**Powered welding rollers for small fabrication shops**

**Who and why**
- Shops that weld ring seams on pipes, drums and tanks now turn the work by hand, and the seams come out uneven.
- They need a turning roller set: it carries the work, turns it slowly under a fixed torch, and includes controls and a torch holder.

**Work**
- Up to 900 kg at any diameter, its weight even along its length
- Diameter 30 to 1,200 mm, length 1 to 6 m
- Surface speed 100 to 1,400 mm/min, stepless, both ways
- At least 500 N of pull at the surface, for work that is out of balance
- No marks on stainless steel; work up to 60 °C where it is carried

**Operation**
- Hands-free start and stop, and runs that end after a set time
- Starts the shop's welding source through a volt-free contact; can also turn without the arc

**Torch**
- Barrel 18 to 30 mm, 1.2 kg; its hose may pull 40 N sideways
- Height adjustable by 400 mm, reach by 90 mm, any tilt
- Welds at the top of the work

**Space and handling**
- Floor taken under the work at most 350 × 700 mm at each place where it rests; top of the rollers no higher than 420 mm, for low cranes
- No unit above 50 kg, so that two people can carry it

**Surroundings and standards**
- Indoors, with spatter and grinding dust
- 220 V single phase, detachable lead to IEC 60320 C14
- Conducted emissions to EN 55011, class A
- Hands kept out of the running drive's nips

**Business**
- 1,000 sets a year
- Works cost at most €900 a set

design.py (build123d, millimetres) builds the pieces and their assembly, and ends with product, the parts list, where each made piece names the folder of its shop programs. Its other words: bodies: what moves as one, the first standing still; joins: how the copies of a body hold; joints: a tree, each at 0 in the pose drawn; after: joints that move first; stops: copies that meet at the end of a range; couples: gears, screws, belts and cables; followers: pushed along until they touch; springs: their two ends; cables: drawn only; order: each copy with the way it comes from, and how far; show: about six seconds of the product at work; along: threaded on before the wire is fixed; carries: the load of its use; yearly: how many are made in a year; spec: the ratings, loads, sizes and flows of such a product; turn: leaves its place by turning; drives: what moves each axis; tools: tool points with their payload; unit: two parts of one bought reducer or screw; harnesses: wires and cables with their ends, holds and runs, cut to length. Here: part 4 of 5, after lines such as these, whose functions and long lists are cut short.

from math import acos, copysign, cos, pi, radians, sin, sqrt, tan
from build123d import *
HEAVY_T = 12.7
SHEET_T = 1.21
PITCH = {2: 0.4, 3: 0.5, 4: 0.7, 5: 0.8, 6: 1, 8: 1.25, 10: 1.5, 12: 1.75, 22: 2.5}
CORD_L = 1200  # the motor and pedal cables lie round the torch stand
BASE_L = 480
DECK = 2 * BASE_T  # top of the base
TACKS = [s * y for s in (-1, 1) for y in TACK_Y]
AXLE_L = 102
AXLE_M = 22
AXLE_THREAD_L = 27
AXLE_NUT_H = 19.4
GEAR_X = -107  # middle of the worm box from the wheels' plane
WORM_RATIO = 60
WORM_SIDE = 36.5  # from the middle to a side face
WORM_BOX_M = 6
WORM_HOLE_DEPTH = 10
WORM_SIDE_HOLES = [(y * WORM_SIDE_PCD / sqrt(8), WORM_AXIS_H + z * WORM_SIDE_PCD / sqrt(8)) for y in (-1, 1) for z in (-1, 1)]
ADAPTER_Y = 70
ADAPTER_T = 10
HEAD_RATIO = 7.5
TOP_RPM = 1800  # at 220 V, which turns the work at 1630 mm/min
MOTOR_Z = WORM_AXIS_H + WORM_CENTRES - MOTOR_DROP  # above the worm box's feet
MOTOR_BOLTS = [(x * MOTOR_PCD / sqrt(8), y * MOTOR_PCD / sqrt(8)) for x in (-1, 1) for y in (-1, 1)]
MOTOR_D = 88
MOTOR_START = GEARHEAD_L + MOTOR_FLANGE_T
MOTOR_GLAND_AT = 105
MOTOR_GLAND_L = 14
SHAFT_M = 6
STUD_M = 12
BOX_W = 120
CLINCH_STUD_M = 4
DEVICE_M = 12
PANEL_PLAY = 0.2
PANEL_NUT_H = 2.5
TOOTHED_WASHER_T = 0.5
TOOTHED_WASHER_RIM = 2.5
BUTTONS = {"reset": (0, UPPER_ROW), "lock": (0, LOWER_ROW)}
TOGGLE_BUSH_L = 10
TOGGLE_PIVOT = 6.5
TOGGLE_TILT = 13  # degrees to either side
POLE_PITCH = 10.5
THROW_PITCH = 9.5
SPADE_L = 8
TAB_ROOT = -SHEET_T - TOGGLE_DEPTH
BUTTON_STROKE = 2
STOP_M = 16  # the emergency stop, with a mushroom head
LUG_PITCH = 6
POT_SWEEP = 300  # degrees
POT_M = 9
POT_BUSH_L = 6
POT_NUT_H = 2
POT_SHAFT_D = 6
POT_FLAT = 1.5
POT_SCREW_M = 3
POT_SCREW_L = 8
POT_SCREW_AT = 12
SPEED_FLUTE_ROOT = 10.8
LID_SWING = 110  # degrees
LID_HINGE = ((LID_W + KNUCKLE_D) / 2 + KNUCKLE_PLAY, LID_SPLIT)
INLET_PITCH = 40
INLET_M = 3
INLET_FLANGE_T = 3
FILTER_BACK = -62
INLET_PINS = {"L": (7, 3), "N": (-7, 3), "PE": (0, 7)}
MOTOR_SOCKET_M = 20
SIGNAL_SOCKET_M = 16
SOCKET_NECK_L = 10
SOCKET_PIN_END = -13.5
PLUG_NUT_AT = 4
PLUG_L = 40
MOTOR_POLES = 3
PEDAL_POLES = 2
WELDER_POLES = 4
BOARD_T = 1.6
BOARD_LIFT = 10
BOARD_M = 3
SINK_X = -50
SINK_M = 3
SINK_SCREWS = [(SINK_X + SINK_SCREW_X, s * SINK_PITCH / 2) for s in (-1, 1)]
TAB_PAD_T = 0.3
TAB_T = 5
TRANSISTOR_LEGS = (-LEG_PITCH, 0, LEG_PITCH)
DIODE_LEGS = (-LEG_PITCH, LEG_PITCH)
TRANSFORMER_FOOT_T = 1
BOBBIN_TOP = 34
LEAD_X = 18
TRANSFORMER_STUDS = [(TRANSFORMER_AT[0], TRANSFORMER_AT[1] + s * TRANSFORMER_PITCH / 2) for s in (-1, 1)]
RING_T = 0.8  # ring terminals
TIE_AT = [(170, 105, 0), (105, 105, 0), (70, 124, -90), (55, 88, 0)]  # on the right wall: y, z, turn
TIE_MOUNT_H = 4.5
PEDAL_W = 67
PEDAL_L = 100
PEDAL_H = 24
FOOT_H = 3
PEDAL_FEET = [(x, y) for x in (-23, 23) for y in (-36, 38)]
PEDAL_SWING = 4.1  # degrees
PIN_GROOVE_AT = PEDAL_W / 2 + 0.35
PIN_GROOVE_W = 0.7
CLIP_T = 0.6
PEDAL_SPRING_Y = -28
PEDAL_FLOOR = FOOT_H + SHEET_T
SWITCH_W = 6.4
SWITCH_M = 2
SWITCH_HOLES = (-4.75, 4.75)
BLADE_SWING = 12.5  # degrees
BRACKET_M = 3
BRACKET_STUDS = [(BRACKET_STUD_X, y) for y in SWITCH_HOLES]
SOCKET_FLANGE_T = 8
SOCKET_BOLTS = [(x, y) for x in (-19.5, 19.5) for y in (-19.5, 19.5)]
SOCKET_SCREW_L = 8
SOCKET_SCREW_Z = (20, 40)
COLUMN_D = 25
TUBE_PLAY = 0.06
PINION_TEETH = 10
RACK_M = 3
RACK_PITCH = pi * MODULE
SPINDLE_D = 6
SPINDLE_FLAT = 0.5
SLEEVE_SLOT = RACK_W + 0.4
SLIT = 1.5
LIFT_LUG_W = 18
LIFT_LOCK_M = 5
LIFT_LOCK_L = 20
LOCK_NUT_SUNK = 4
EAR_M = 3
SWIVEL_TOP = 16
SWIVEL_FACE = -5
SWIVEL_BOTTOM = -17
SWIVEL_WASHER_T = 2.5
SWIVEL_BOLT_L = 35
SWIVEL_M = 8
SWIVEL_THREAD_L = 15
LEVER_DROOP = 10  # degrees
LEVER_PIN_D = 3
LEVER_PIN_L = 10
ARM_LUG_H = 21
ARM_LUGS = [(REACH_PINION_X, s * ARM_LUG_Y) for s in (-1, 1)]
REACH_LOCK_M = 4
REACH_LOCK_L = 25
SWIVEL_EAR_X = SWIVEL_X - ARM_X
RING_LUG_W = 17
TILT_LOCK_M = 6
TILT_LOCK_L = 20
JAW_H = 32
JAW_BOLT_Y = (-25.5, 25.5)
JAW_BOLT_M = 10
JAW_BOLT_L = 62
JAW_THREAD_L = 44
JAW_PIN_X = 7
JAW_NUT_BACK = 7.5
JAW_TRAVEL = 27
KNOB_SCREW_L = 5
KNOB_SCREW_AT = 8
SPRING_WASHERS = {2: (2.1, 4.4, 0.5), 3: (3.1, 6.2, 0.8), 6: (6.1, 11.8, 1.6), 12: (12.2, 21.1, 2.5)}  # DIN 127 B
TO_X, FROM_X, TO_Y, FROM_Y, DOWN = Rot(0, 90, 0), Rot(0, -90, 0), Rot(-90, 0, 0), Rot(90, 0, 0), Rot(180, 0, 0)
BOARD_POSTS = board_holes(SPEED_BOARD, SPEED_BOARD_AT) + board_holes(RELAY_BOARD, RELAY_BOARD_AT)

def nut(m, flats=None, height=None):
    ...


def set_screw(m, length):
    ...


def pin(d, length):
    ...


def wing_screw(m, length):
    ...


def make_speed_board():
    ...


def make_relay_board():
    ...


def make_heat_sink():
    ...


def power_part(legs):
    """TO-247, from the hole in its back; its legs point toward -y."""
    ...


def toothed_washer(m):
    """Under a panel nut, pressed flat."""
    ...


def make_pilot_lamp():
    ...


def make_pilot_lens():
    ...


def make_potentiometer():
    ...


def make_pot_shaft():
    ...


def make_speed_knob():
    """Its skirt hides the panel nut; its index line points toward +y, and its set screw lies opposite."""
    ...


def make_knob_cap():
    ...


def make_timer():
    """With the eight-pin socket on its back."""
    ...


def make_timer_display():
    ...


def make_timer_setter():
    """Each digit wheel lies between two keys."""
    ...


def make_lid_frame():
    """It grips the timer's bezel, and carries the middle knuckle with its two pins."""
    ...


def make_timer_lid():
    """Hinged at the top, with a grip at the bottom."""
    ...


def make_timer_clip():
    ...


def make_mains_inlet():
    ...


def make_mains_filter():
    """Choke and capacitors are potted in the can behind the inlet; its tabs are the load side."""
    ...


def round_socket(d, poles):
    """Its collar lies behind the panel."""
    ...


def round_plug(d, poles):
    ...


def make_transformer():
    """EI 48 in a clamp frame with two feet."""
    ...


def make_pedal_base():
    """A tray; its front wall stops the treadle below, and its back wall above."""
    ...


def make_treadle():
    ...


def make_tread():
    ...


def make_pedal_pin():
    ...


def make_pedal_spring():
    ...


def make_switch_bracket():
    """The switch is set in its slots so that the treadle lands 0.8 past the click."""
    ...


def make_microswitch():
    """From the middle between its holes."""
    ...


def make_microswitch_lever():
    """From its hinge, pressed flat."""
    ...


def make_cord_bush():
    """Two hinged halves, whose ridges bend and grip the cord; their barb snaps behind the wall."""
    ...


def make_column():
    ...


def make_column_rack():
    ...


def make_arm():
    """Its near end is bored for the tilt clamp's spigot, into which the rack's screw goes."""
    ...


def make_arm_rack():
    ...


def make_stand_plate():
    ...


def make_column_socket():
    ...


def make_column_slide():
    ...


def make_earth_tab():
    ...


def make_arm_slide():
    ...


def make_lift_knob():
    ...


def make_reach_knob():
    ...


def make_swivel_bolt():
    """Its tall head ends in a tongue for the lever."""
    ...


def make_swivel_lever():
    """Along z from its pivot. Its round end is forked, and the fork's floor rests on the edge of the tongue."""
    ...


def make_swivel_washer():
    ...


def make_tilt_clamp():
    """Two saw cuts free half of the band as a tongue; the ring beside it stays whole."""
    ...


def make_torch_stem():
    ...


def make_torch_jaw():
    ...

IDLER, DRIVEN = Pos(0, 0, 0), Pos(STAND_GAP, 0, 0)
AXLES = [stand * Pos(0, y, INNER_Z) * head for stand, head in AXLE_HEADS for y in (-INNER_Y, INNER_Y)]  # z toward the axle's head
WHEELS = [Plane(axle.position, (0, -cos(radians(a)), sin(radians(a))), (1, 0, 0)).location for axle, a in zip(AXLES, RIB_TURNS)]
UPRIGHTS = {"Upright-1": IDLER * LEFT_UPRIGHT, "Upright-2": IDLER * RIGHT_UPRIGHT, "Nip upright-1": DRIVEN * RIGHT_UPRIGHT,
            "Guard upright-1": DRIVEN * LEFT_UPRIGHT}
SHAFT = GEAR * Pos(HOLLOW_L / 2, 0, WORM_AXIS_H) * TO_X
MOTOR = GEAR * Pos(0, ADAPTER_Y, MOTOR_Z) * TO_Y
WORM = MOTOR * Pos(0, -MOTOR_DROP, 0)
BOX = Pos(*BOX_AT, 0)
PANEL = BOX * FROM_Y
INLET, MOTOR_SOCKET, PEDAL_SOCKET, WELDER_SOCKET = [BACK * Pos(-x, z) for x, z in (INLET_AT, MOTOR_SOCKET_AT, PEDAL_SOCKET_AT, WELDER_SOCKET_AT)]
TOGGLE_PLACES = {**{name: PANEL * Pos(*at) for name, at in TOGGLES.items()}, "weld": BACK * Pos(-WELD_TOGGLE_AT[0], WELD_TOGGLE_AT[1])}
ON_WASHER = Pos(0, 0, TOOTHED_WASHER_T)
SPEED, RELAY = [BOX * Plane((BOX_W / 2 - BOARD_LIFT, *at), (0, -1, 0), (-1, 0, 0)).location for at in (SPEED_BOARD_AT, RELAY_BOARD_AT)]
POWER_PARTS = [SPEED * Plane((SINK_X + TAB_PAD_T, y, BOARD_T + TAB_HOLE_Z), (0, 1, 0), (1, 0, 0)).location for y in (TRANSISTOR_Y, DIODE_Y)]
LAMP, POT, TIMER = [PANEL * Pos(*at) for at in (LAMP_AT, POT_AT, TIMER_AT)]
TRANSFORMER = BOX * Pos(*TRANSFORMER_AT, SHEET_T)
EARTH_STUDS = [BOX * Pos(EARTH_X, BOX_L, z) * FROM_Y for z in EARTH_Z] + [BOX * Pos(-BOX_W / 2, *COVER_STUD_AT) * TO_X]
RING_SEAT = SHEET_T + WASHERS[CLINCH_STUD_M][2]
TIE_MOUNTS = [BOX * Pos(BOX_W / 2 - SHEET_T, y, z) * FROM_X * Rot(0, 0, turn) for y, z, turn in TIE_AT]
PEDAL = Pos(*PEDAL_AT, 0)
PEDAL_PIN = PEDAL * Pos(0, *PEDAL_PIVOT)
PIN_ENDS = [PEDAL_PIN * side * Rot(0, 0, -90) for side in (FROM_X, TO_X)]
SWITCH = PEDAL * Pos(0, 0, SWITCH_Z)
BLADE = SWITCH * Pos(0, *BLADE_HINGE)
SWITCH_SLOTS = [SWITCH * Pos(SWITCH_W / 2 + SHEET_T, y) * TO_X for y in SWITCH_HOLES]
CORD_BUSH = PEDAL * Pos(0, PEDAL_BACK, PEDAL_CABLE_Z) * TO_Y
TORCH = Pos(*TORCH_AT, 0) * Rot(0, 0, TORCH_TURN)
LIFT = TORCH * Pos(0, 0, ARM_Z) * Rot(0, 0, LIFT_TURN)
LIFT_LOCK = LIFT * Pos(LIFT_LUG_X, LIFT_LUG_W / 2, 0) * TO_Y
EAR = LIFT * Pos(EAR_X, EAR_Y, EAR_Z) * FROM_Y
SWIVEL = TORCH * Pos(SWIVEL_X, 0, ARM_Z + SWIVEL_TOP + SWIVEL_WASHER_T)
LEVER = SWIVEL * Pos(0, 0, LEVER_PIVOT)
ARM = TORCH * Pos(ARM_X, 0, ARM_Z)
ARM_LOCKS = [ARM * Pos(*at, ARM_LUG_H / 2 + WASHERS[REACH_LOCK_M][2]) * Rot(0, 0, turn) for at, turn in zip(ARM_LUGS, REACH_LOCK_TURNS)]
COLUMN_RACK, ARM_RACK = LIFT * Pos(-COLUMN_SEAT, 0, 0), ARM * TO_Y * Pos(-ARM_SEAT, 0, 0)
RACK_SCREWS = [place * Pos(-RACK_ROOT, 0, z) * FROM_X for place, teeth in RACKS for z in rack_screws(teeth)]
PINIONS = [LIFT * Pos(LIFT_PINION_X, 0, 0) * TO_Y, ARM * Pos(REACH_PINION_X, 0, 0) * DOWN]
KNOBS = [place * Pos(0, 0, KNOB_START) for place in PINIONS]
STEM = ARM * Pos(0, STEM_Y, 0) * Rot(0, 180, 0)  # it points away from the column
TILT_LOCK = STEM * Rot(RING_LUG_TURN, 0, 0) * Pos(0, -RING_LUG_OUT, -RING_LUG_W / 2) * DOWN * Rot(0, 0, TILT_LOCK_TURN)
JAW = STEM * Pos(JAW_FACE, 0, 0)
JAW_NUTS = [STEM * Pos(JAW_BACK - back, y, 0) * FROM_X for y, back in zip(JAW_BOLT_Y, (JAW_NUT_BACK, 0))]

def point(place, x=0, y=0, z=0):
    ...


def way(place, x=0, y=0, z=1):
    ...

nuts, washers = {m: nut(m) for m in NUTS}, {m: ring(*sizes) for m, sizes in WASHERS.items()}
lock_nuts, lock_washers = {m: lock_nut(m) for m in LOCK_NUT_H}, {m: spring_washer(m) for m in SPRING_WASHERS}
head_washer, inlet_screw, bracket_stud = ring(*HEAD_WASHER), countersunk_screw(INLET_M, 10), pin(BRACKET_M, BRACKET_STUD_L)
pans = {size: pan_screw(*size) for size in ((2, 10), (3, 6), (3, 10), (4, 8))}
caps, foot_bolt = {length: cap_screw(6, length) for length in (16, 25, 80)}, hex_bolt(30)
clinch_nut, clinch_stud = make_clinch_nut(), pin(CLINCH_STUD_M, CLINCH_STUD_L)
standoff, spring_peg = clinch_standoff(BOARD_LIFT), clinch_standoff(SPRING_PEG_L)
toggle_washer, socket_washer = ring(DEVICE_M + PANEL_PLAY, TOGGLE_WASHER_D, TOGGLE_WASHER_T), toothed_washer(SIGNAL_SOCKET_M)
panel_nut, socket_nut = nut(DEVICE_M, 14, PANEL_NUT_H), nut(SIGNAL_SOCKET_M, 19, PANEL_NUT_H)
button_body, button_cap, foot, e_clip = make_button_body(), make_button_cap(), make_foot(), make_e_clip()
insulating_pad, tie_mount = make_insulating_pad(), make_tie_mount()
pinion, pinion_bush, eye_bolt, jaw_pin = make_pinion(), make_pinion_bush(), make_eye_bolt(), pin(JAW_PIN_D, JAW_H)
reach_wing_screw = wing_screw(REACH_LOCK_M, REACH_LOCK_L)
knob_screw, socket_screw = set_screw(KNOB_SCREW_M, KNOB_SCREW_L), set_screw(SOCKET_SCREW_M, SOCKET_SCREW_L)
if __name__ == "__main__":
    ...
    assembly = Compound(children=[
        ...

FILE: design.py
        LAMP * make_pilot_lamp(),  # Pilot lamp-1
        LAMP * make_pilot_lens(),  # Pilot lens-1
        POT * make_potentiometer(),  # Potentiometer-1
        POT * make_pot_shaft(),  # Potentiometer shaft-1
        POT * toothed_washer(POT_M),  # Potentiometer washer-1
        POT * ON_WASHER * nut(POT_M, 12, POT_NUT_H),  # Potentiometer nut-1
        POT * make_speed_knob(),  # Speed knob-1
        POT * make_knob_cap(),  # Knob cap-1
        POT * Pos(0, POT_FLAT - POT_SHAFT_D / 2 - POT_SCREW_L, POT_SCREW_AT) * FROM_Y * set_screw(POT_SCREW_M, POT_SCREW_L),  # Speed set screw-1
        TIMER * make_timer(),  # Timer-1
        TIMER * make_timer_display(),  # Timer display-1
        TIMER * make_timer_setter(),  # Timer setter-1
        TIMER * make_lid_frame(),  # Lid frame-1
        TIMER * make_timer_lid(),  # Timer lid-1
        TIMER * make_timer_clip(),  # Timer clip-1
        INLET * make_mains_inlet(),  # Mains inlet-1
        INLET * make_mains_filter(),  # Mains filter-1
        *[INLET * Pos(s * INLET_PITCH / 2, 0, INLET_FLANGE_T) * inlet_screw for s in (-1, 1)],  # Inlet screw
        *[INLET * Pos(s * INLET_PITCH / 2, 0, -SHEET_T) * DOWN * Rot(0, 0, 30) * lock_nuts[INLET_M] for s in (-1, 1)],  # Inlet nut
        MOTOR_SOCKET * round_socket(MOTOR_SOCKET_M, MOTOR_POLES),  # Motor socket-1
        MOTOR_SOCKET * toothed_washer(MOTOR_SOCKET_M),  # Motor socket washer-1
        MOTOR_SOCKET * ON_WASHER * nut(MOTOR_SOCKET_M, 23, PANEL_NUT_H),  # Motor socket nut-1
        MOTOR_SOCKET * round_plug(MOTOR_SOCKET_M, MOTOR_POLES),  # Motor plug-1
        PEDAL_SOCKET * round_socket(SIGNAL_SOCKET_M, PEDAL_POLES),  # Pedal socket-1
        PEDAL_SOCKET * round_plug(SIGNAL_SOCKET_M, PEDAL_POLES),  # Pedal plug-1
        WELDER_SOCKET * round_socket(SIGNAL_SOCKET_M, WELDER_POLES),  # Welder socket-1
        *[place * socket_washer for place in (PEDAL_SOCKET, WELDER_SOCKET)],  # Socket washer
        *[place * socket_nut for place in (PEDAL_SOCKET * ON_WASHER, WELDER_SOCKET * ON_WASHER, PANEL * Pos(*BUTTONS["lock"], -SHEET_T) * DOWN)],  # Socket nut
        *[BOX * Pos(BOX_W / 2, y, z) * FROM_X * standoff for y, z in BOARD_POSTS],  # Standoff
        *[BOX * Pos(BOX_W / 2 - BOARD_LIFT - BOARD_T, y, z) * FROM_X * pans[BOARD_M, 10] for y, z in BOARD_POSTS],  # Board screw
        SPEED * make_speed_board(),  # Speed board-1
        RELAY * make_relay_board(),  # Relay board-1
        SPEED * Pos(SINK_X, 0, BOARD_T) * make_heat_sink(),  # Heat sink-1
        *[SPEED * Pos(*at) * DOWN * pans[SINK_M, 10] for at in SINK_SCREWS],  # Sink screw
        *[place * Pos(0, 0, -TAB_PAD_T) * insulating_pad for place in POWER_PARTS],  # Insulating pad
        POWER_PARTS[0] * power_part(TRANSISTOR_LEGS),  # Power transistor-1
        POWER_PARTS[1] * power_part(DIODE_LEGS),  # Freewheel diode-1
        *[place * Pos(0, 0, TAB_T) * lock_washers[SINK_M] for place in POWER_PARTS],  # Transistor washer
        *[place * Pos(0, 0, TAB_T + SPRING_WASHERS[SINK_M][2]) * pans[SINK_M, 10] for place in POWER_PARTS],  # Transistor screw
        TRANSFORMER * make_transformer(),  # Transformer-1
        *[BOX * Pos(*at) * clinch_stud for at in TRANSFORMER_STUDS],  # Transformer stud
        *[BOX * Pos(*at, SHEET_T + TRANSFORMER_FOOT_T) * lock_nuts[CLINCH_STUD_M] for at in TRANSFORMER_STUDS],  # Transformer nut
        *[place * clinch_stud for place in EARTH_STUDS],  # Earth stud
        *[place * Pos(0, 0, SHEET_T) * washers[CLINCH_STUD_M] for place in EARTH_STUDS],  # Earth washer
        *[place * Pos(0, 0, RING_SEAT + RING_T) * nuts[CLINCH_STUD_M] for place in EARTH_STUDS],  # Earth nut
        *[place * tie_mount for place in TIE_MOUNTS],  # Tie mount

        PEDAL * make_pedal_base(),  # Pedal base-1
        *[PEDAL * Pos(x, y, FOOT_H) * foot for x, y in PEDAL_FEET],  # Pedal foot
        PEDAL * make_treadle(),  # Treadle-1
        PEDAL * Pos(0, (PEDAL_W - PEDAL_L) / 2, PEDAL_H) * make_tread(),  # Tread-1
        PEDAL_PIN * TO_X * make_pedal_pin(),  # Pedal pin-1
        *[place * Pos(0, 0, PIN_GROOVE_AT + (PIN_GROOVE_W - CLIP_T) / 2) * e_clip for place in PIN_ENDS],  # Pedal clip
        PEDAL * Pos(0, PEDAL_SPRING_Y, PEDAL_FLOOR) * make_pedal_spring(),  # Pedal spring-1
        *[PEDAL * Pos(0, PEDAL_SPRING_Y) * place * spring_peg for place in (Pos(0, 0, FOOT_H), Pos(0, 0, PEDAL_H) * DOWN)],  # Spring peg
        PEDAL * make_switch_bracket(),  # Switch bracket-1
        *[PEDAL * Pos(*at, FOOT_H) * bracket_stud for at in BRACKET_STUDS],  # Bracket stud
        *[PEDAL * Pos(*at, PEDAL_FLOOR + SHEET_T) * lock_nuts[BRACKET_M] for at in BRACKET_STUDS],  # Bracket nut
        SWITCH * make_microswitch(),  # Microswitch-1
        BLADE * Rot(-BLADE_SWING, 0, 0) * make_microswitch_lever(),  # Microswitch lever-1
        *[SWITCH * Pos(-SWITCH_W / 2, y) * FROM_X * pans[SWITCH_M, 10] for y in SWITCH_HOLES],  # Switch screw
        *[place * lock_washers[SWITCH_M] for place in SWITCH_SLOTS],  # Switch washer
        *[place * Pos(0, 0, SPRING_WASHERS[SWITCH_M][2]) * nuts[SWITCH_M] for place in SWITCH_SLOTS],  # Switch nut
        CORD_BUSH * make_cord_bush(),  # Cord bush-1

        TORCH * make_stand_plate(),  # Stand plate-1
        TORCH * Pos(0, 0, HEAVY_T) * make_column_socket(),  # Column socket-1
        *[TORCH * Pos(x, y, HEAVY_T + SOCKET_FLANGE_T) * caps[16] for x, y in SOCKET_BOLTS],  # Socket screw
        *[TORCH * Pos((COLUMN_D - TUBE_PLAY) / 2 + SOCKET_SCREW_L, 0, HEAVY_T + z) * TO_X * socket_screw for z in SOCKET_SCREW_Z],  # Column set screw
        LIFT * make_column(),  # Column-1
        COLUMN_RACK * make_column_rack(),  # Column rack-1
        LIFT * make_column_slide(),  # Column slide-1
        LIFT_LOCK * wing_screw(LIFT_LOCK_M, LIFT_LOCK_L),  # Lift wing screw-1
        LIFT_LOCK * Pos(0, 0, LOCK_NUT_SUNK - LIFT_LUG_W) * DOWN * Rot(0, 0, 30) * nuts[LIFT_LOCK_M],  # Lift lock nut-1
        EAR * make_earth_tab(),  # Earth tab-1
        EAR * Pos(0, 0, SHEET_T) * pans[EAR_M, 6],  # Tab screw-1
        *[place * pinion for place in PINIONS],  # Pinion
        *[place * Pos(0, 0, SLEEVE_SLOT / 2) * pinion_bush for place in PINIONS],  # Pinion bush
        KNOBS[0] * make_lift_knob(),  # Lift knob-1
        KNOBS[1] * make_reach_knob(),  # Reach knob-1
        *[place * Pos(0, SPINDLE_FLAT - SPINDLE_D / 2 - KNOB_SCREW_L, KNOB_SCREW_AT) * FROM_Y * knob_screw for place in KNOBS],  # Knob set screw
        SWIVEL * Pos(0, 0, -SWIVEL_WASHER_T) * make_swivel_washer(),  # Swivel washer-1
        SWIVEL * make_swivel_bolt(),  # Swivel bolt-1
        LEVER * Rot(0, -90 - LEVER_DROOP, 0) * make_swivel_lever(),  # Swivel lever-1
        LEVER * TO_Y * Pos(0, 0, -LEVER_PIN_L / 2) * pin(LEVER_PIN_D, LEVER_PIN_L),  # Lever pin-1
        ARM * make_arm_slide(),  # Arm slide-1
        *[ARM * Pos(*at, ARM_LUG_H / 2) * washers[REACH_LOCK_M] for at in ARM_LUGS],  # Reach washer
        *[place * reach_wing_screw for place in ARM_LOCKS],  # Reach wing screw
        ARM * TO_Y * make_arm(),  # Arm-1
        ARM_RACK * make_arm_rack(),  # Arm rack-1
        *[place * pans[RACK_M, 6] for place in RACK_SCREWS[:3]],  # Rack screw
        RACK_SCREWS[3] * pans[RACK_M, 10],  # Spigot screw-1
        STEM * make_tilt_clamp(),  # Tilt clamp-1
        TILT_LOCK * wing_screw(TILT_LOCK_M, TILT_LOCK_L),  # Tilt wing screw-1
        STEM * make_torch_stem(),  # Torch stem-1
        JAW * make_torch_jaw(),  # Torch jaw-1
        *[JAW * Pos(JAW_PIN_X, y, 0) * TO_X * eye_bolt for y in JAW_BOLT_Y],  # Eye bolt
        *[JAW * Pos(JAW_PIN_X, y, -JAW_H / 2) * jaw_pin for y in JAW_BOLT_Y],  # Jaw pin
        *[place * nuts[JAW_BOLT_M] for place in JAW_NUTS],  # Jaw nut
    ])


# The product

ORANGE, BLACKENED, ZINC, CAST_GREY = "#f9621c paint", "blackened steel", "zinc steel", "aluminium"
STEEL, SHEET, C45 = "mild steel S235", "steel DC01", "steel C45"
CAST_ALUMINIUM = "aluminium A356"  # the castings go out for T6 treatment before they are machined
FREE_CUTTING = "free-cutting steel 11SMnPb30"
TOUGH = "alloy steel 42CrMo4"  # bar that is bought quenched and tempered
FILLER = "MIG welding wire ISO 14341-A G3Si1, as laid in a 5 mm fillet"
WORM_BOX = "worm gearbox 040, ratio 60, bore 18, flange for a 90 gearhead, 50 N m"
GEAR_MOTOR = "DC gear motor 90 square, 220 V, 1800 rpm, 600 W peak, 120 W continuous, with spur gearbox 7.5:1"
TOGGLE = "bat-handle toggle switch, 12 mm bush with keyway, DPDT on-off-on, 6.3 mm tabs, 15 A 250 V"
BUTTON = "round plastic push button, 12 mm hole, momentary, normally open, 3 A 250 V"
BREAK_BUTTON = ("emergency stop button, 16 mm hole, red mushroom head 29 mm, latching, pull to reset, "
                "normally closed direct-opening contact, 3 A 250 V, solder lugs")
PILOT = "plastic pilot lamp, 12 mm hole, red LED, 24 V 0.3 W"
POTENTIOMETER = "rotary potentiometer 24 mm for mains circuits, 4k7 linear, with plastic body, locating peg, bush M9 and shaft 6, insulation 4 kV"
FILTER_INLET = ("IEC appliance inlet C14 with fuse 4 A and mains filter, 4 A 250 V: common-mode choke 2 x 7 mH, X2 220 nF with bleeder, "
                "Y2 2 x 4.7 nF on the load side; screwed, 4.8 mm tabs")
KNOB = "fluted control knob 27 x 18, 6 mm shaft, with aluminium cap"
TIME_RELAY = "digital time relay 48 x 48, 24 V DC 2 W, reset and gate inputs, contact 5 A, with 8-pin solder socket"
TIMER_COVER = "clear hinged cover for a 48 x 48 instrument, clip-on"
MICROSWITCH = "subminiature lever microswitch 20 x 9.5 x 6.4, hinge lever 17, 5 A 250 V, solder lugs"
X, Y, Z, BACK_X, BACK_Y, BACK_Z = [1, 0, 0], [0, 1, 0], [0, 0, 1], [-1, 0, 0], [0, -1, 0], [0, 0, -1]
WHEEL_NAMES = ("near idler wheel", "far idler wheel", "near driven wheel", "far driven wheel")
RACK_RATIO = PINION_TEETH * RACK_PITCH / 360
LIFT_RANGE, SWING_RANGE, REACH_RANGE = [-360, 96], [-45, 87], [-38.7, 74]
JAW_NUT_TURNS = [(JAW_TRAVEL - back) / PITCH[JAW_BOLT_M] * 360 for back in (JAW_NUT_BACK, 0)]
SHOW_TURN = 540
LOAD_KG, TORCH_KG = 1000, 1.5
RATED_TORQUE, PEAK_TORQUE = 50, 65  # N m at the friction wheel
MOTOR_AMPS = 0.54  # the speed board's limit
PULL = 500  # N at the tyres: rolling resistance and a load a little off centre


def made(name, material, finish, *threads):
    return {name: {"folder": name.lower().replace(" ", "_"), "material": material, "finish": finish,
                   **({"threads": list(threads)} if threads else {})}}


def unit(name, material, finish, grams, *threads):
    return {"bought": name, "material": material, "finish": finish, "grams": grams, **({"threads": list(threads)} if threads else {})}


def lock_washer(m, finish, grams):
    return unit(f"spring lock washer M{m}, DIN 127 B, " + " x ".join(map(str, SPRING_WASHERS[m])), "spring steel", finish, grams)


def panel_washer(m, grams):
    sizes = m + PANEL_PLAY, m + 2 * TOOTHED_WASHER_RIM, TOOTHED_WASHER_T
    return unit("internal-tooth lock washer " + " x ".join(f"{size:g}" for size in sizes), "spring steel", ZINC, grams)


def thread(male, d, start, end, pitch=None):
    start, end = [list(p) if isinstance(p, tuple) else [0, 0, p] for p in (start, end)]
    return {"male": male, "d": d, "pitch": pitch or PITCH[d], "from": start, "to": end}


def copies(name, first, last=None):
    """Copies first to last of a piece, or the first so many."""
    return [f"{name}-{k}" for k in (range(first, last + 1) if last else range(1, first + 1))]


def joint(name, kind, on, moves, place, limits=None, **more):
    """About or along the z axis of a place."""
    return {"name": name, "type": kind, "on": on, "moves": moves, "at": point(place), "axis": way(place),
            **({"range": limits} if limits else {}), **more}


def screw_joint(name, on, moves, place, m, engaged, **more):
    """It turns back until it is off its thread."""
    return joint(name, "screw", on, moves, place, [0, round(360 * (engaged / PITCH[m] + 1))], pitch=PITCH[m], comes_out=True, **more)


def put(names, side=None, travel=None, **more):
    return {"put": [names] if isinstance(names, str) else names, **({"from": side, "travel": travel} if side else {}), **more}


def inside(*places):
    """Where the fitter leads a loom in the control box."""
    return [point(BOX, *at) for at in places]


def on_floor(*places):
    return [[x, y, 3] for x, y in places]


def header(board, ref):
    return {"board": f"{board} board-1", "ref": ref}


def toggle_copy(name):
    return f"Toggle switch-{list(TOGGLE_PLACES).index(name) + 1}"

def toggle_tabs(name, throw):
    """Both poles: -1 is closed with the lever up, 1 with the lever down, and 0 is their common."""
    at = point(TOGGLE_PLACES[name], 0, throw * THROW_PITCH, TAB_ROOT - 5)
    return {"on": toggle_copy(name), "by": "spade 6.3", "at": at, "out": Y, "row": X, "pitch": POLE_PITCH}


def panel_lugs(name, at):
    return {"on": name, "by": "solder", "at": at, "out": Y, "row": X, "pitch": LUG_PITCH}


def toggle_pole(name, used=(1, 2, 3)):
    """One pole: 2 is its common, 1 is closed with the lever up, and 3 with the lever down."""
    pole = TOGGLE_PLACES[name] * Pos(-POLE_PITCH / 2, 0, TAB_ROOT - SPADE_L)
    pins = {str(n): point(pole, y=(n - 2) * THROW_PITCH) for n in used}
    return {"on": toggle_copy(name), "by": "solder", "at": point(pole), "out": way(pole, z=-1), "pins": pins}


def round_lugs(name, place, r, poles, used):
    pins = {str(n): point(place * Rot(0, 0, (n - 1) * 360 / poles), r) for n in used}
    return {"on": name, "by": "solder", "at": point(place), "out": way(place, z=-1), "pins": pins}


def socket_cups(name, place, d, poles, used=(1, 2)):
    return round_lugs(name, place * Pos(0, 0, SOCKET_PIN_END), d / 4, poles, used)


def inlet_tabs(*used):
    pins = {name: point(INLET, *INLET_PINS[name], FILTER_BACK - 5) for name in used}
    return {"on": "Mains filter-1", "by": "spade 4.8", "at": point(INLET, 0, INLET_PINS[used[0]][1], FILTER_BACK - 5), "out": BACK_Y, "pins": pins}


def winding_leads(side):
    return {"on": "Transformer-1", "by": "lead", "at": point(TRANSFORMER, side * LEAD_X, 0, BOBBIN_TOP), "out": Z, "row": Y, "pitch": 5}


def earth_ring(n, out):
    return {"on": f"Earth stud-{n}", "by": "ring M4", "at": point(EARTH_STUDS[n - 1], z=RING_SEAT), "out": out, "row": way(EARTH_STUDS[n - 1])}


def tie(n, across=7):
    return {"tie": f"Tie mount-{n}", "at": point(TIE_MOUNTS[n - 1], z=TIE_MOUNT_H + across / 2), "along": way(TIE_MOUNTS[n - 1], 0, 1, 0)}


def loom(name, ends, runs, wires, **more):
    return {"name": name, "after": "Transformer nut-1", "ends": ends, "runs": runs, "wires": wires, **more}


def beads(upright):
    n = list(UPRIGHTS).index(upright) + 1
    return [f"Left seam weld-{n}", f"Right seam weld-{n}", *copies("Tack weld", (n - 1) * len(TACKS) + 1, n * len(TACKS))]


def welds(base, upright):
    return [[upright, base, "weld"], *[[bead, plate, "weld"] for bead in beads(upright) for plate in (upright, base)]]


def weld_steps(*uprights):
    return [step for upright in uprights for step in (put(upright, Z, 300), put(beads(upright), Z, 300))]


def wheel_steps(k):
    n, head, tail = k + 1, way(AXLES[k]), way(AXLES[k], z=-1)
    bearings = [[f"Bearing outer ring-{i}", f"Bearing inner ring-{i}"] for i in (2 * n - 1, 2 * n)]
    return [
        {"group": WHEEL_NAMES[k], "steps": [
            put(f"Wheel core-{n}"),
            put(f"Tyre-{n}", in_place="poured"),
            put(bearings[0], head, 30),
            put(f"Outer spacer-{2 * n - 1}", head, 30),
            put(f"Inner spacer-{n}", tail, 50),
            put(bearings[1], tail, 30),
            put(f"Outer spacer-{2 * n}", tail, 30),
        ]},
        put(f"@{WHEEL_NAMES[k]}", [0, -0.5 + k % 2, 0.866], 260),
        put(f"Axle-{n}", head, 125),
        put(f"Axle washer-{n}", tail, 35),
        put(f"Axle nut-{n}", tail, 35),
    ]


product = {
    "name": "Welding turning roller set, 1000 kg",
    "yearly": 1000,
    "pieces": {
        **made("Drive base", STEEL, ORANGE),
        **made("Idler base", STEEL, ORANGE),
        **made("Narrow pad", STEEL, ORANGE),
        **made("Square pad", STEEL, ORANGE),
        **made("Upright", STEEL, ORANGE),
        **made("Guard upright", STEEL, ORANGE),
        **made("Nip upright", STEEL, ORANGE),
        **made("Wheel core", "cast iron", "black paint"),
        **made("Tyre", "rubber PU", "#ee1c1c plastic"),  # 90 Shore A
        **made("Inner spacer", STEEL, BLACKENED),
        **made("Outer spacer", STEEL, BLACKENED),
        **made("Axle", C45, BLACKENED, thread(True, AXLE_M, -AXLE_L, AXLE_THREAD_L - AXLE_L)),
        **made("Motor plate", STEEL, BLACKENED),
        **made("Drive shaft", TOUGH, BLACKENED),
        **made("Shaft ring", FREE_CUTTING, BLACKENED),
        **made("Friction wheel", C45, BLACKENED),
        **made("Guard", SHEET, ORANGE),
        **made("Nip guard", SHEET, ORANGE),
        **made("Case", SHEET, ORANGE),
        **made("Cover", SHEET, ORANGE),
        **made("Handle", "PA6-GF30", "black plastic"),
        **made("Speed board", "FR4", "green plastic"),
        **made("Relay board", "FR4", "green plastic"),
        **made("Heat sink", "aluminium 6063-T6", "aluminium"),
        **made("Pedal base", SHEET, "black paint"),
        **made("Treadle", SHEET, "black paint"),
        **made("Tread", "rubber NBR", "black rubber"),
        **made("Pedal pin", FREE_CUTTING, BLACKENED),
        **made("Pedal spring", "spring steel", "steel"),
        **made("Switch bracket", SHEET, ZINC),
        **made("Stand plate", STEEL, "black paint"),
        **made("Column socket", STEEL, BLACKENED),
        **made("Column", STEEL, "chrome"),
        **made("Column rack", C45, ZINC),
        **made("Column slide", CAST_ALUMINIUM, CAST_GREY),
        **made("Earth tab", SHEET, ZINC),
        **made("Pinion", C45, ZINC),
        **made("Pinion bush", "brass C360", "brass"),
        **made("Lift knob", CAST_ALUMINIUM, CAST_GREY),
        **made("Reach knob", CAST_ALUMINIUM, CAST_GREY),
        **made("Swivel washer", FREE_CUTTING, ZINC),
        **made("Swivel bolt", TOUGH, ZINC, thread(True, SWIVEL_M, -SWIVEL_BOLT_L, SWIVEL_THREAD_L - SWIVEL_BOLT_L)),
        **made("Swivel lever", TOUGH, "chrome"),
        **made("Arm slide", CAST_ALUMINIUM, CAST_GREY, thread(False, SWIVEL_M, (SWIVEL_EAR_X, 0, SWIVEL_FACE), (SWIVEL_EAR_X, 0, SWIVEL_BOTTOM))),
        **made("Arm", STEEL, "chrome"),
        **made("Arm rack", "brass C360", "brass"),
        **made("Tilt clamp", CAST_ALUMINIUM, CAST_GREY),
        **made("Torch stem", CAST_ALUMINIUM, CAST_GREY),
        **made("Torch jaw", CAST_ALUMINIUM, CAST_GREY),
        **made("Eye bolt", FREE_CUTTING, ZINC, thread(True, JAW_BOLT_M, -JAW_BOLT_L, JAW_THREAD_L - JAW_BOLT_L)),
        # The beads are laid in the shop, and only their wire is bought
        "Left seam weld": unit(FILLER, STEEL, ORANGE, 23),
        "Right seam weld": unit(FILLER, STEEL, ORANGE, 23),
        "Tack weld": unit(FILLER, STEEL, ORANGE, 2),
        "Bearing outer ring": {"bought": "BEARING 6006"},  # 6006-2RS, sealed and greased for life
        "Bearing inner ring": {"bought": "BEARING 6006"},
        "Axle washer": unit("plain washer M22, 23 x 39 x 3", "steel", ZINC, 18),
        "Axle nut": unit("hexagon nut M22, 32 across flats", "steel", ZINC, 76, thread(False, AXLE_M, 0, AXLE_NUT_H)),
        "Stud": {"bought": "ROD M12x80", "finish": BLACKENED},
        "Stud nut": {"bought": "ISO4032 M12"},
        "Stud washer": {"bought": "ISO7089 M12"},
        "Lock washer": lock_washer(STUD_M, BLACKENED, 4),
        "Worm box": unit(
            WORM_BOX, "aluminium", "silver paint", 1500,
            *[thread(False, WORM_BOX_M, (x, ADAPTER_Y, MOTOR_Z + z), (x, ADAPTER_Y - ADAPTER_T, MOTOR_Z + z)) for x, z in MOTOR_BOLTS],
            *[thread(False, WORM_BOX_M, (s * WORM_SIDE, y, z), (s * (WORM_SIDE - WORM_HOLE_DEPTH), y, z))
              for s in (-1, 1) for y, z in WORM_SIDE_HOLES],
        ),
        "Worm cap": unit(WORM_BOX, "steel", "black rubber", 15),
        "Worm wheel": unit(WORM_BOX, "cast iron and bronze", "bronze", 500),
        "Worm": unit(WORM_BOX, "case-hardening steel", "steel", 280),
        "Foot bolt": {"bought": "ISO4017 M6x30"},
        "Foot nut": {"bought": "ISO7040 M6"},
        "Gearhead": unit(GEAR_MOTOR, "aluminium", "#d8d8d2 paint", 1350),
        "Gearhead shaft": unit(GEAR_MOTOR, "steel", "steel", 160),
        "Motor case": unit(GEAR_MOTOR, "steel", "#34435f paint", 1500),
        "Motor end cap": unit(GEAR_MOTOR, "aluminium", "#d8d8d2 paint", 230),
        "Armature": unit(GEAR_MOTOR, "steel and copper", "copper", 1100),
        "Brush cap": unit(GEAR_MOTOR, "bakelite", "black plastic", 8),
        "Motor lock washer": lock_washer(WORM_BOX_M, BLACKENED, 0.8),
        "Motor screw": {"bought": "ISO4762 M6x80"},
        "Key": unit("parallel key DIN6885 A 6 x 6 x 32, steel C45", "steel", "steel", 9),
        "Draw washer": unit("heavy washer M10, DIN 6340, hardened, 10.5 x 28 x 4", "steel", BLACKENED, 17),
        "Draw screw": {"bought": "ISO4762 M10x20", "finish": BLACKENED},
        "End washer": unit("shaft end washer 6.6 x 28 x 2", "steel", BLACKENED, 9),
        "End lock washer": lock_washer(SHAFT_M, BLACKENED, 0.8),
        "End screw": {"bought": "ISO4762 M6x16", "finish": BLACKENED},
        "Guard screw": {"bought": "ISO7045 M4x8"},
        "Cover screw": {"bought": "ISO7045 M4x8"},
        "Clinch nut": {"bought": "CLINCH M4"},
        "Handle screw": {"bought": "ISO4762 M6x25", "finish": BLACKENED},
        "Head washer": unit("small plain washer M6, ISO 7092, 6.4 x 11 x 1.6", "steel", BLACKENED, 0.8),
        "Handle washer": {"bought": "ISO7089 M6"},
        "Handle nut": {"bought": "ISO7040 M6"},
        "Toggle switch": unit(TOGGLE, "brass and thermoset plastic", "nickel plated", 24, thread(True, DEVICE_M, -SHEET_T, TOGGLE_BUSH_L, 1)),
        "Toggle lever": unit(TOGGLE, "brass", "chrome", 5),
        "Toggle washer": unit("panel washer 12.2 x 17.5 x 0.8", "steel", "nickel plated", 0.8),
        "Panel nut": unit("panel nut M12 x 1, 14 across flats", "brass", "nickel plated", 1.2, thread(False, DEVICE_M, 0, PANEL_NUT_H, 1)),
        "Button body": unit(BUTTON, "PA6", "black plastic", 5, thread(True, DEVICE_M, -10, 0, 1)),
        "Reset button": unit(BUTTON, "ABS", "#2f9a4c plastic", 0.7),
        "Break button body": unit(BREAK_BUTTON, "PA6", "black plastic", 10, thread(True, STOP_M, -10, 0, 1)),
        "Lock button": unit(BREAK_BUTTON, "ABS", "#ee3038 plastic", 6),
        "Pilot lamp": unit(PILOT, "PA6", "black plastic", 5, thread(True, DEVICE_M, -10, 0, 1)),
        "Pilot lens": unit(PILOT, "PC", "#d81828 plastic", 0.5),
        "Potentiometer": unit(POTENTIOMETER, "PA6-GF30", "black plastic", 9, thread(True, POT_M, -SHEET_T, POT_BUSH_L, 0.75)),
        "Potentiometer shaft": unit(POTENTIOMETER, "PA6-GF30", "black plastic", 0.9),
        "Potentiometer washer": panel_washer(POT_M, 0.3),
        "Potentiometer nut": unit("panel nut M9 x 0.75, 12 across flats", "brass", "nickel plated", 1, thread(False, POT_M, 0, POT_NUT_H, 0.75)),
        "Speed knob": unit(KNOB, "bakelite", "black plastic", 9,
                           thread(False, POT_SCREW_M, (0, -POT_SHAFT_D / 2, POT_SCREW_AT), (0, -SPEED_FLUTE_ROOT, POT_SCREW_AT))),
        "Knob cap": unit(KNOB, "aluminium", "aluminium", 0.5),
        "Speed set screw": {"bought": "ISO4026 M3x8"},
        "Timer": unit(TIME_RELAY, "ABS", "light grey plastic", 170),
        "Timer display": unit(TIME_RELAY, "acrylic", "#7a3c40 plastic", 2),
        "Timer setter": unit(TIME_RELAY, "ABS", "grey plastic", 6),
        "Lid frame": unit(TIMER_COVER, "PC", "clear", 3.5),
        "Timer lid": unit(TIMER_COVER, "PC", "clear", 5.5),
        "Timer clip": unit("panel mounting clip for a 48 x 48 instrument", "acetal (POM)", "black plastic", 8),
        "Mains inlet": unit(FILTER_INLET, "PA6", "black plastic", 18),
        "Mains filter": unit(FILTER_INLET, "steel", "tinned", 52),
        "Inlet screw": {"bought": "ISO10642 M3x10"},
        "Inlet nut": {"bought": "ISO10511 M3"},
        "Motor socket": unit("round screw-lock connector, 20 mm panel socket with two flats, 3 female contacts, 500 V, 10 A", "zinc", "nickel", 18,
                             thread(True, MOTOR_SOCKET_M, -SHEET_T, SOCKET_NECK_L, 1)),
        "Motor socket washer": panel_washer(MOTOR_SOCKET_M, 0.6),
        "Motor socket nut": unit("panel nut M20 x 1, 23 across flats", "brass", "nickel", 3, thread(False, MOTOR_SOCKET_M, 0, PANEL_NUT_H, 1)),
        "Motor plug": unit("round screw-lock plug 20 mm, 3 pins, 500 V, 10 A", "zinc", "nickel", 30,
                           thread(False, MOTOR_SOCKET_M, PLUG_NUT_AT, SOCKET_NECK_L, 1)),
        "Pedal socket": unit("round screw-lock connector, 16 mm panel socket with two flats, 2 female contacts, 7 A", "zinc", "nickel", 12,
                             thread(True, SIGNAL_SOCKET_M, -SHEET_T, SOCKET_NECK_L, 1)),
        "Pedal plug": unit("round screw-lock plug 16 mm, 2 pins, 7 A", "zinc", "nickel", 18,
                           thread(False, SIGNAL_SOCKET_M, PLUG_NUT_AT, SOCKET_NECK_L, 1)),
        "Welder socket": unit("round screw-lock connector, 16 mm panel socket with two flats, 4 female contacts, 5 A", "zinc", "nickel", 12,
                              thread(True, SIGNAL_SOCKET_M, -SHEET_T, SOCKET_NECK_L, 1)),
        "Socket washer": panel_washer(SIGNAL_SOCKET_M, 0.5),
        "Socket nut": unit("panel nut M16 x 1, 19 across flats", "brass", "nickel", 2, thread(False, SIGNAL_SOCKET_M, 0, PANEL_NUT_H, 1)),
        "Standoff": {"bought": "STANDOFF M3x10"},
        "Board screw": {"bought": "ISO7045 M3x10"},
        "Sink screw": {"bought": "ISO7045 M3x10"},
        "Insulating pad": unit("thermal pad for TO-247, silicone on glass cloth, 22 x 25 x 0.3, 4 kV", "silicone", "grey rubber", 0.3),
        "Power transistor": unit("MOSFET transistor IRFP460, TO-247, 500 V", "epoxy and copper", "black plastic", 6),
        "Freewheel diode": unit("fast rectifier diode MUR3060, TO-247, 600 V", "epoxy and copper", "black plastic", 6),
        "Transistor washer": lock_washer(SINK_M, BLACKENED, 0.1),
        "Transistor screw": {"bought": "ISO7045 M3x10"},
        "Transformer": unit("control transformer EI 48, 220 V to 18 V, 10 VA, with thermal fuse and leads", "steel and copper", ZINC, 380),
        "Transformer stud": {"bought": "STUD M4x12"},
        "Earth stud": {"bought": "STUD M4x12"},
        "Transformer nut": {"bought": "ISO10511 M4"},
        "Earth washer": unit("serrated lock washer M4, 4.3 x 9 x 0.8", "steel", ZINC, 0.3),
        "Earth nut": {"bought": "ISO4032 M4"},
        "Tie mount": unit("adhesive mount for ties, 19 x 19", "PA6", "white plastic", 0.7),
        "Pedal foot": {"bought": "FOOT 12x3"},
        "Pedal clip": {"bought": "DIN6799 2.3", "finish": BLACKENED},
        "Spring peg": {"bought": "STANDOFF M3x6"},
        "Bracket stud": {"bought": "STUD M3x8"},
        "Bracket nut": {"bought": "ISO10511 M3"},
        "Microswitch": unit(MICROSWITCH, "PBT-GF30", "black plastic", 1.6),
        "Microswitch lever": unit(MICROSWITCH, "stainless steel 304", "stainless steel", 0.2),
        "Switch screw": {"bought": "ISO7045 M2x10"},
        "Switch washer": lock_washer(SWITCH_M, BLACKENED, 0.04),
        "Switch nut": {"bought": "ISO4032 M2"},
        "Cord bush": unit("strain relief bushing, hole 8 x 7.3, round cord 3.8", "PA6", "black plastic", 0.54),
        "Socket screw": {"bought": "ISO4762 M6x16"},
        "Column set screw": {"bought": "ISO4026 M8x8"},  # set screws, rack screws and the four studs go in with threadlocker
        "Lift wing screw": unit("butterfly screw M5 x 20", "steel", ZINC, 8, thread(True, LIFT_LOCK_M, -LIFT_LOCK_L, 0)),
        "Tilt wing screw": unit("butterfly screw M6 x 20", "steel", ZINC, 12, thread(True, TILT_LOCK_M, -TILT_LOCK_L, 0)),
        "Reach wing screw": unit("butterfly screw M4 x 25", "steel", ZINC, 5, thread(True, REACH_LOCK_M, -REACH_LOCK_L, 0)),
        "Reach washer": {"bought": "ISO7089 M4"},
        "Lift lock nut": {"bought": "ISO4032 M5"},
        "Tab screw": {"bought": "ISO7045 M3x6", "finish": "brass"},
        "Knob set screw": {"bought": "ISO4026 M4x5"},
        "Lever pin": {"bought": "ISO2338 3x10"},
        "Rack screw": {"bought": "ISO7045 M3x6"},
        "Spigot screw": {"bought": "ISO7045 M3x10", "finish": BLACKENED},
        "Jaw pin": {"bought": "ISO2338 4x32"},
        "Jaw nut": {"bought": "ISO4032 M10"},
    },
    "bodies": {
        # The idler stand, control box, pedal and torch stand are not fixed to it: each stands on the floor by itself
        "frame": ["Drive base-1"],
        **{name: [f"Wheel core-{n}", f"Tyre-{n}", *copies("Bearing outer ring", 2 * n - 1, 2 * n)] for n, name in enumerate(WHEEL_NAMES, 1)},
        "friction wheel": ["Drive shaft-1", "Shaft ring-1", "Friction wheel-1", "Worm wheel-1", *copies("Key", 2),
                           "Draw washer-1", "Draw screw-1", "End washer-1", "End lock washer-1", "End screw-1"],
        "worm": ["Worm-1", "Gearhead shaft-1"],
        "armature": ["Armature-1"],
        **{f"{name} lever": [f"Toggle lever-{n}"] for n, name in enumerate(TOGGLE_PLACES, 1)},
        "reset button": ["Reset button-1"],
        "lock button": ["Lock button-1"],
        "speed knob": ["Potentiometer shaft-1", "Speed knob-1", "Knob cap-1", "Speed set screw-1"],
        "timer lid": ["Timer lid-1"],
        "treadle": ["Treadle-1", "Tread-1", "Spring peg-2"],
        "switch lever": ["Microswitch lever-1"],
        "column slide": ["Column slide-1", "Pinion bush-1", "Lift lock nut-1", "Earth tab-1", "Tab screw-1"],
        "lift pinion": ["Pinion-1", "Lift knob-1", "Knob set screw-1"],
        "lift screw": ["Lift wing screw-1"],
        "arm slide": ["Arm slide-1", "Pinion bush-2", *copies("Reach washer", 2)],
        "swivel bolt": ["Swivel bolt-1", "Swivel washer-1"],
        "swivel lever": ["Swivel lever-1", "Lever pin-1"],
        "reach pinion": ["Pinion-2", "Reach knob-1", "Knob set screw-2"],
        **{f"reach screw {n}": [f"Reach wing screw-{n}"] for n in (1, 2)},
        "arm": ["Arm-1", "Arm rack-1", "Rack screw-3", "Spigot screw-1", "Tilt clamp-1"],
        "tilt screw": ["Tilt wing screw-1"],
        "stem": ["Torch stem-1"],
        "jaw": ["Torch jaw-1", *copies("Eye bolt", 2), *copies("Jaw pin", 2)],
        **{f"jaw nut {n}": [f"Jaw nut-{n}"] for n in (1, 2)},
    },
    "joins": [
        # MIG fillets on the pads' two inner edges, whose beads are not drawn
        *[[name, "Idler base-1", "weld"] for name in copies("Narrow pad", 4)],
        *[[name, "Drive base-1", "weld"] for name in copies("Square pad", 4)],
        # MIG fillets outside the uprights and round their flanges, and tacks between them; meanwhile each pair is bolted on gauge blocks
        *welds("Idler base-1", "Upright-1"),
        *welds("Idler base-1", "Upright-2"),
        *welds("Drive base-1", "Nip upright-1"),
        *welds("Drive base-1", "Guard upright-1"),
        *[[f"Tyre-{n}", f"Wheel core-{n}", "overmould"] for n in range(1, 5)],  # cured and bonded on the primed core
        *[[f"Bearing outer ring-{n}", f"Wheel core-{(n + 1) // 2}", "press"] for n in range(1, 9)],
        *[[name, "Case-1", "press"] for name in copies("Clinch nut", 6) + copies("Standoff", 8)],
        *[[name, "Case-1", "press"] for name in copies("Transformer stud", 2) + copies("Earth stud", 3)],
        ["Earth stud-4", "Cover-1", "press"],
        *[[name, "Case-1", "glue"] for name in copies("Tie mount", len(TIE_AT))],
        ["Pilot lens-1", "Pilot lamp-1", "press"],
        *[[name, "Speed board-1", "solder"] for name in ("Power transistor-1", "Freewheel diode-1")],
        ["Timer clip-1", "Timer-1", "clamp"],  # its pawls catch in the timer's ribs
        ["Lid frame-1", "Timer-1", "clamp"],  # it clips over the bezel
        *[[name, "Pedal base-1", "glue"] for name in copies("Pedal foot", 4)],
        ["Tread-1", "Treadle-1", "glue"],
        *[[name, "Pedal base-1", "press"] for name in ("Spring peg-1", *copies("Bracket stud", 2))],
        ["Spring peg-2", "Treadle-1", "press"],
        ["Cord bush-1", "Pedal base-1", "snap"],
        ["Pinion bush-1", "Column slide-1", "press"],
        ["Pinion bush-2", "Arm slide-1", "press"],
        ["Lever pin-1", "Swivel lever-1", "press"],
        ["Tilt clamp-1", "Arm-1", "press"],
        *[[f"Jaw pin-{n}", name, "press"] for n in (1, 2) for name in ("Torch jaw-1", f"Eye bolt-{n}")],  # m6 dowels, so that the bolts guide the jaw
    ],
    "joints": [
        joint("turn", "hinge", "frame", "friction wheel", SHAFT),
        joint("worm", "hinge", "frame", "worm", WORM),
        joint("armature", "hinge", "frame", "armature", MOTOR * Pos(0, 0, MOTOR_START)),
        *[joint(name, "hinge", "frame", name, place) for name, place in zip(WHEEL_NAMES, WHEELS)],
        # Toggles, buttons, potentiometer and microswitch have their own detents, springs and stops inside
        *[joint(name, "hinge", "frame", f"{name} lever", place * Pos(0, 0, TOGGLE_PIVOT) * FROM_X, [0, 2 * TOGGLE_TILT])
          for name, place in TOGGLE_PLACES.items()],
        *[joint(name, "slide", "frame", f"{name} button", PANEL * Pos(*at, 6) * DOWN, [0, BUTTON_STROKE]) for name, at in BUTTONS.items()],
        joint("speed", "hinge", "frame", "speed knob", POT * DOWN, [-POT_SWEEP / 2, POT_SWEEP / 2]),
        joint("timer lid", "hinge", "frame", "timer lid", TIMER * Pos(0, *LID_HINGE) * FROM_X, [0, LID_SWING], holds_by="hand"),
        joint("pedal", "hinge", "frame", "treadle", PEDAL_PIN * TO_X, [0, PEDAL_SWING]),
        joint("switch", "hinge", "frame", "switch lever", BLADE * TO_X, [0, BLADE_SWING]),
        joint("lift", "slide", "frame", "column slide", LIFT, LIFT_RANGE, after={"lift lock": 180}, holds_by=["Column slide-1", "Column-1"]),
        joint("lift knob", "hinge", "column slide", "lift pinion", PINIONS[0], [v / RACK_RATIO for v in LIFT_RANGE],
              after={"lift lock": 180}, holds_by=["Column slide-1", "Column-1"]),
        screw_joint("lift lock", "column slide", "lift screw", LIFT_LOCK, LIFT_LOCK_M, LIFT_LOCK_L - LIFT_LUG_W + LOCK_NUT_SUNK),
        joint("swing", "hinge", "column slide", "arm slide", SWIVEL, SWING_RANGE, after={"swing lock": 30},
              holds_by=["Arm slide-1", "Column slide-1"]),
        screw_joint("swing lock", "arm slide", "swivel bolt", SWIVEL, SWIVEL_M, SWIVEL_BOLT_L - SWIVEL_WASHER_T - SWIVEL_TOP + SWIVEL_FACE,
                    after={"lever": 90 + LEVER_DROOP}),
        joint("lever", "hinge", "swivel bolt", "swivel lever", LEVER * TO_Y, [0, 120], holds_by="hand"),
        joint("reach", "slide", "arm slide", "arm", ARM * FROM_Y, REACH_RANGE, after={"reach lock 1": 180, "reach lock 2": 180},
              holds_by=["Arm slide-1", "Arm-1"]),
        joint("reach knob", "hinge", "arm slide", "reach pinion", PINIONS[1], [v / RACK_RATIO for v in REACH_RANGE],
              after={"reach lock 1": 180, "reach lock 2": 180}),
        *[screw_joint(f"reach lock {n}", "arm slide", f"reach screw {n}", place, REACH_LOCK_M, REACH_LOCK_L) for n, place in enumerate(ARM_LOCKS, 1)],
        # The slack stem also pulls out of its ring
        joint("tilt", "hinge", "arm", "stem", STEM * TO_X, after={"tilt lock": 180}, holds_by=["Tilt clamp-1", "Torch stem-1"]),
        screw_joint("tilt lock", "arm", "tilt screw", TILT_LOCK, TILT_LOCK_M, TILT_LOCK_L - (RING_LUG_W + SLIT) / 2),
        joint("jaw", "slide", "stem", "jaw", JAW * TO_X, [0, JAW_TRAVEL], after={f"jaw nut {n}": turn for n, turn in enumerate(JAW_NUT_TURNS, 1)}),
        # The nuts come right off once the stem is out of its ring
        *[joint(f"jaw nut {n}", "screw", "jaw", f"jaw nut {n}", place, [0, turn], pitch=PITCH[JAW_BOLT_M])
          for n, (place, turn) in enumerate(zip(JAW_NUTS, JAW_NUT_TURNS), 1)],
    ],
    "stops": [
        {"joint": "timer lid", "at": 0, "between": ["Timer lid-1", "Lid frame-1"]},
        {"joint": "pedal", "at": 0, "between": ["Treadle-1", "Pedal base-1"]},
        {"joint": "pedal", "at": PEDAL_SWING, "between": ["Treadle-1", "Pedal base-1"]},
        {"joint": "lift", "at": LIFT_RANGE[0], "between": ["Pinion-1", "Rack screw-2"]},
        {"joint": "lift", "at": LIFT_RANGE[1], "between": ["Pinion-1", "Rack screw-1"]},
        {"joint": "reach", "at": REACH_RANGE[0], "between": ["Eye bolt-2", "Arm slide-1"]},
        {"joint": "reach", "at": REACH_RANGE[1], "between": ["Pinion-2", "Rack screw-3"]},
        {"joint": "swing", "at": SWING_RANGE[0], "between": ["Arm-1", "Lift knob-1"]},
        {"joint": "swing", "at": SWING_RANGE[1], "between": ["Arm-1", "Column slide-1"]},
        {"joint": "lever", "at": 0, "between": ["Swivel lever-1", "Swivel bolt-1"]},
        {"joint": "jaw", "at": 0, "between": ["Torch jaw-1", "Torch stem-1"]},
        {"joint": "jaw", "at": JAW_TRAVEL, "between": ["Jaw nut-1", "Torch stem-1"]},
    ],
    "couples": [
        {"follows": "worm", "drive": "turn", "ratio": WORM_RATIO, "between": ["Worm-1", "Worm wheel-1"], "unit": True},
        {"follows": "armature", "drive": "worm", "ratio": HEAD_RATIO, "between": ["Armature-1", "Gearhead shaft-1"], "unit": True},
        *[{"follows": WHEEL_NAMES[n - 1], "drive": "turn", "between": [f"Tyre-{n}", "Friction wheel-1"], "friction": True} for n in (3, 4)],
        {"follows": "lift", "drive": "lift knob", "ratio": RACK_RATIO, "between": ["Column rack-1", "Pinion-1"]},
        {"follows": "reach", "drive": "reach knob", "ratio": RACK_RATIO, "between": ["Arm rack-1", "Pinion-2"]},
    ],
    "followers": [{"joint": "switch", "between": ["Microswitch lever-1", "Treadle-1"], "toward": -1}],
    "springs": [{"copy": "Pedal spring-1", "from": ["frame", point(PEDAL, 0, PEDAL_SPRING_Y, PEDAL_FLOOR)],
                 "to": ["treadle", point(PEDAL, 0, PEDAL_SPRING_Y, PEDAL_H - SHEET_T)]}],
    # Rated as the worm box is. The speed board's limit of 0.54 A starts the rated torque from rest, and gives the peak from 350 mm/min up
    "drives": [{"joint": "turn", "by": ["Motor case-1", "Armature-1"], "rated": RATED_TORQUE, "peak": PEAK_TORQUE,
                "speed": TOP_RPM * 6 / (WORM_RATIO * HEAD_RATIO), "brake": False}],
    "tools": [
        # The work lies on the tyres and is not fixed to them, so its weight passes through the axles at every angle
        *[{"on": f"Wheel core-{n}", "at": point(place), "payload_kg": LOAD_KG / 4} for n, place in enumerate(WHEELS, 1)],
        {"on": "Torch stem-1", "at": point(JAW), "payload_kg": TORCH_KG},
    ],
    "carries": [{"on": copies("Tyre", 4), "newtons": LOAD_KG * 9.81}],
    # Supply: 220 V, 2.7 A at most, through the mains inlet with its 4 A fuse and filter, and the two-pole power toggle.
    # Motor: up to 220 V DC and 0.54 A from the speed board's fuse and reversing relays, through the motor socket and the motor cable.
    # Controls: 18 V from the transformer to the relay board, which makes 24 V DC, 0.22 A of it, reads the mode, direction and weld toggles,
    # both buttons, the timer and the pedal cable, and works the speed board, the pilot lamp and the welder socket.
    "harnesses": [
        {
            "name": "Motor cable",
            "ends": {
                "motor": {"on": "Motor case-1", "by": "lead", "at": point(MOTOR, 0, MOTOR_D / 2 + MOTOR_GLAND_L, MOTOR_GLAND_AT), "out": BACK_Z},
                "plug": {"on": "Motor socket-1", "drawn": "Motor plug-1", "by": "M17 3", "at": point(MOTOR_SOCKET, z=PLUG_L), "out": Y},
            },
            "runs": [["motor", CORD_L, point(DRIVEN, GEAR_X, BASE_L / 2, DECK + 10),
                      *on_floor((545, 330), (490, 465), (330, 505), (170, 450), (125, 310), (150, 170)), "plug"]],
            "cables": [{"kind": "3x0.75 cable", "d": 5.7, "from": "plug", "to": "motor",
                        "cores": [["M+", "1", "1", "brown", MOTOR_AMPS], ["M-", "2", "2", "blue", MOTOR_AMPS], ["PE", "3", "3", "green-yellow", 0]]}],
        },
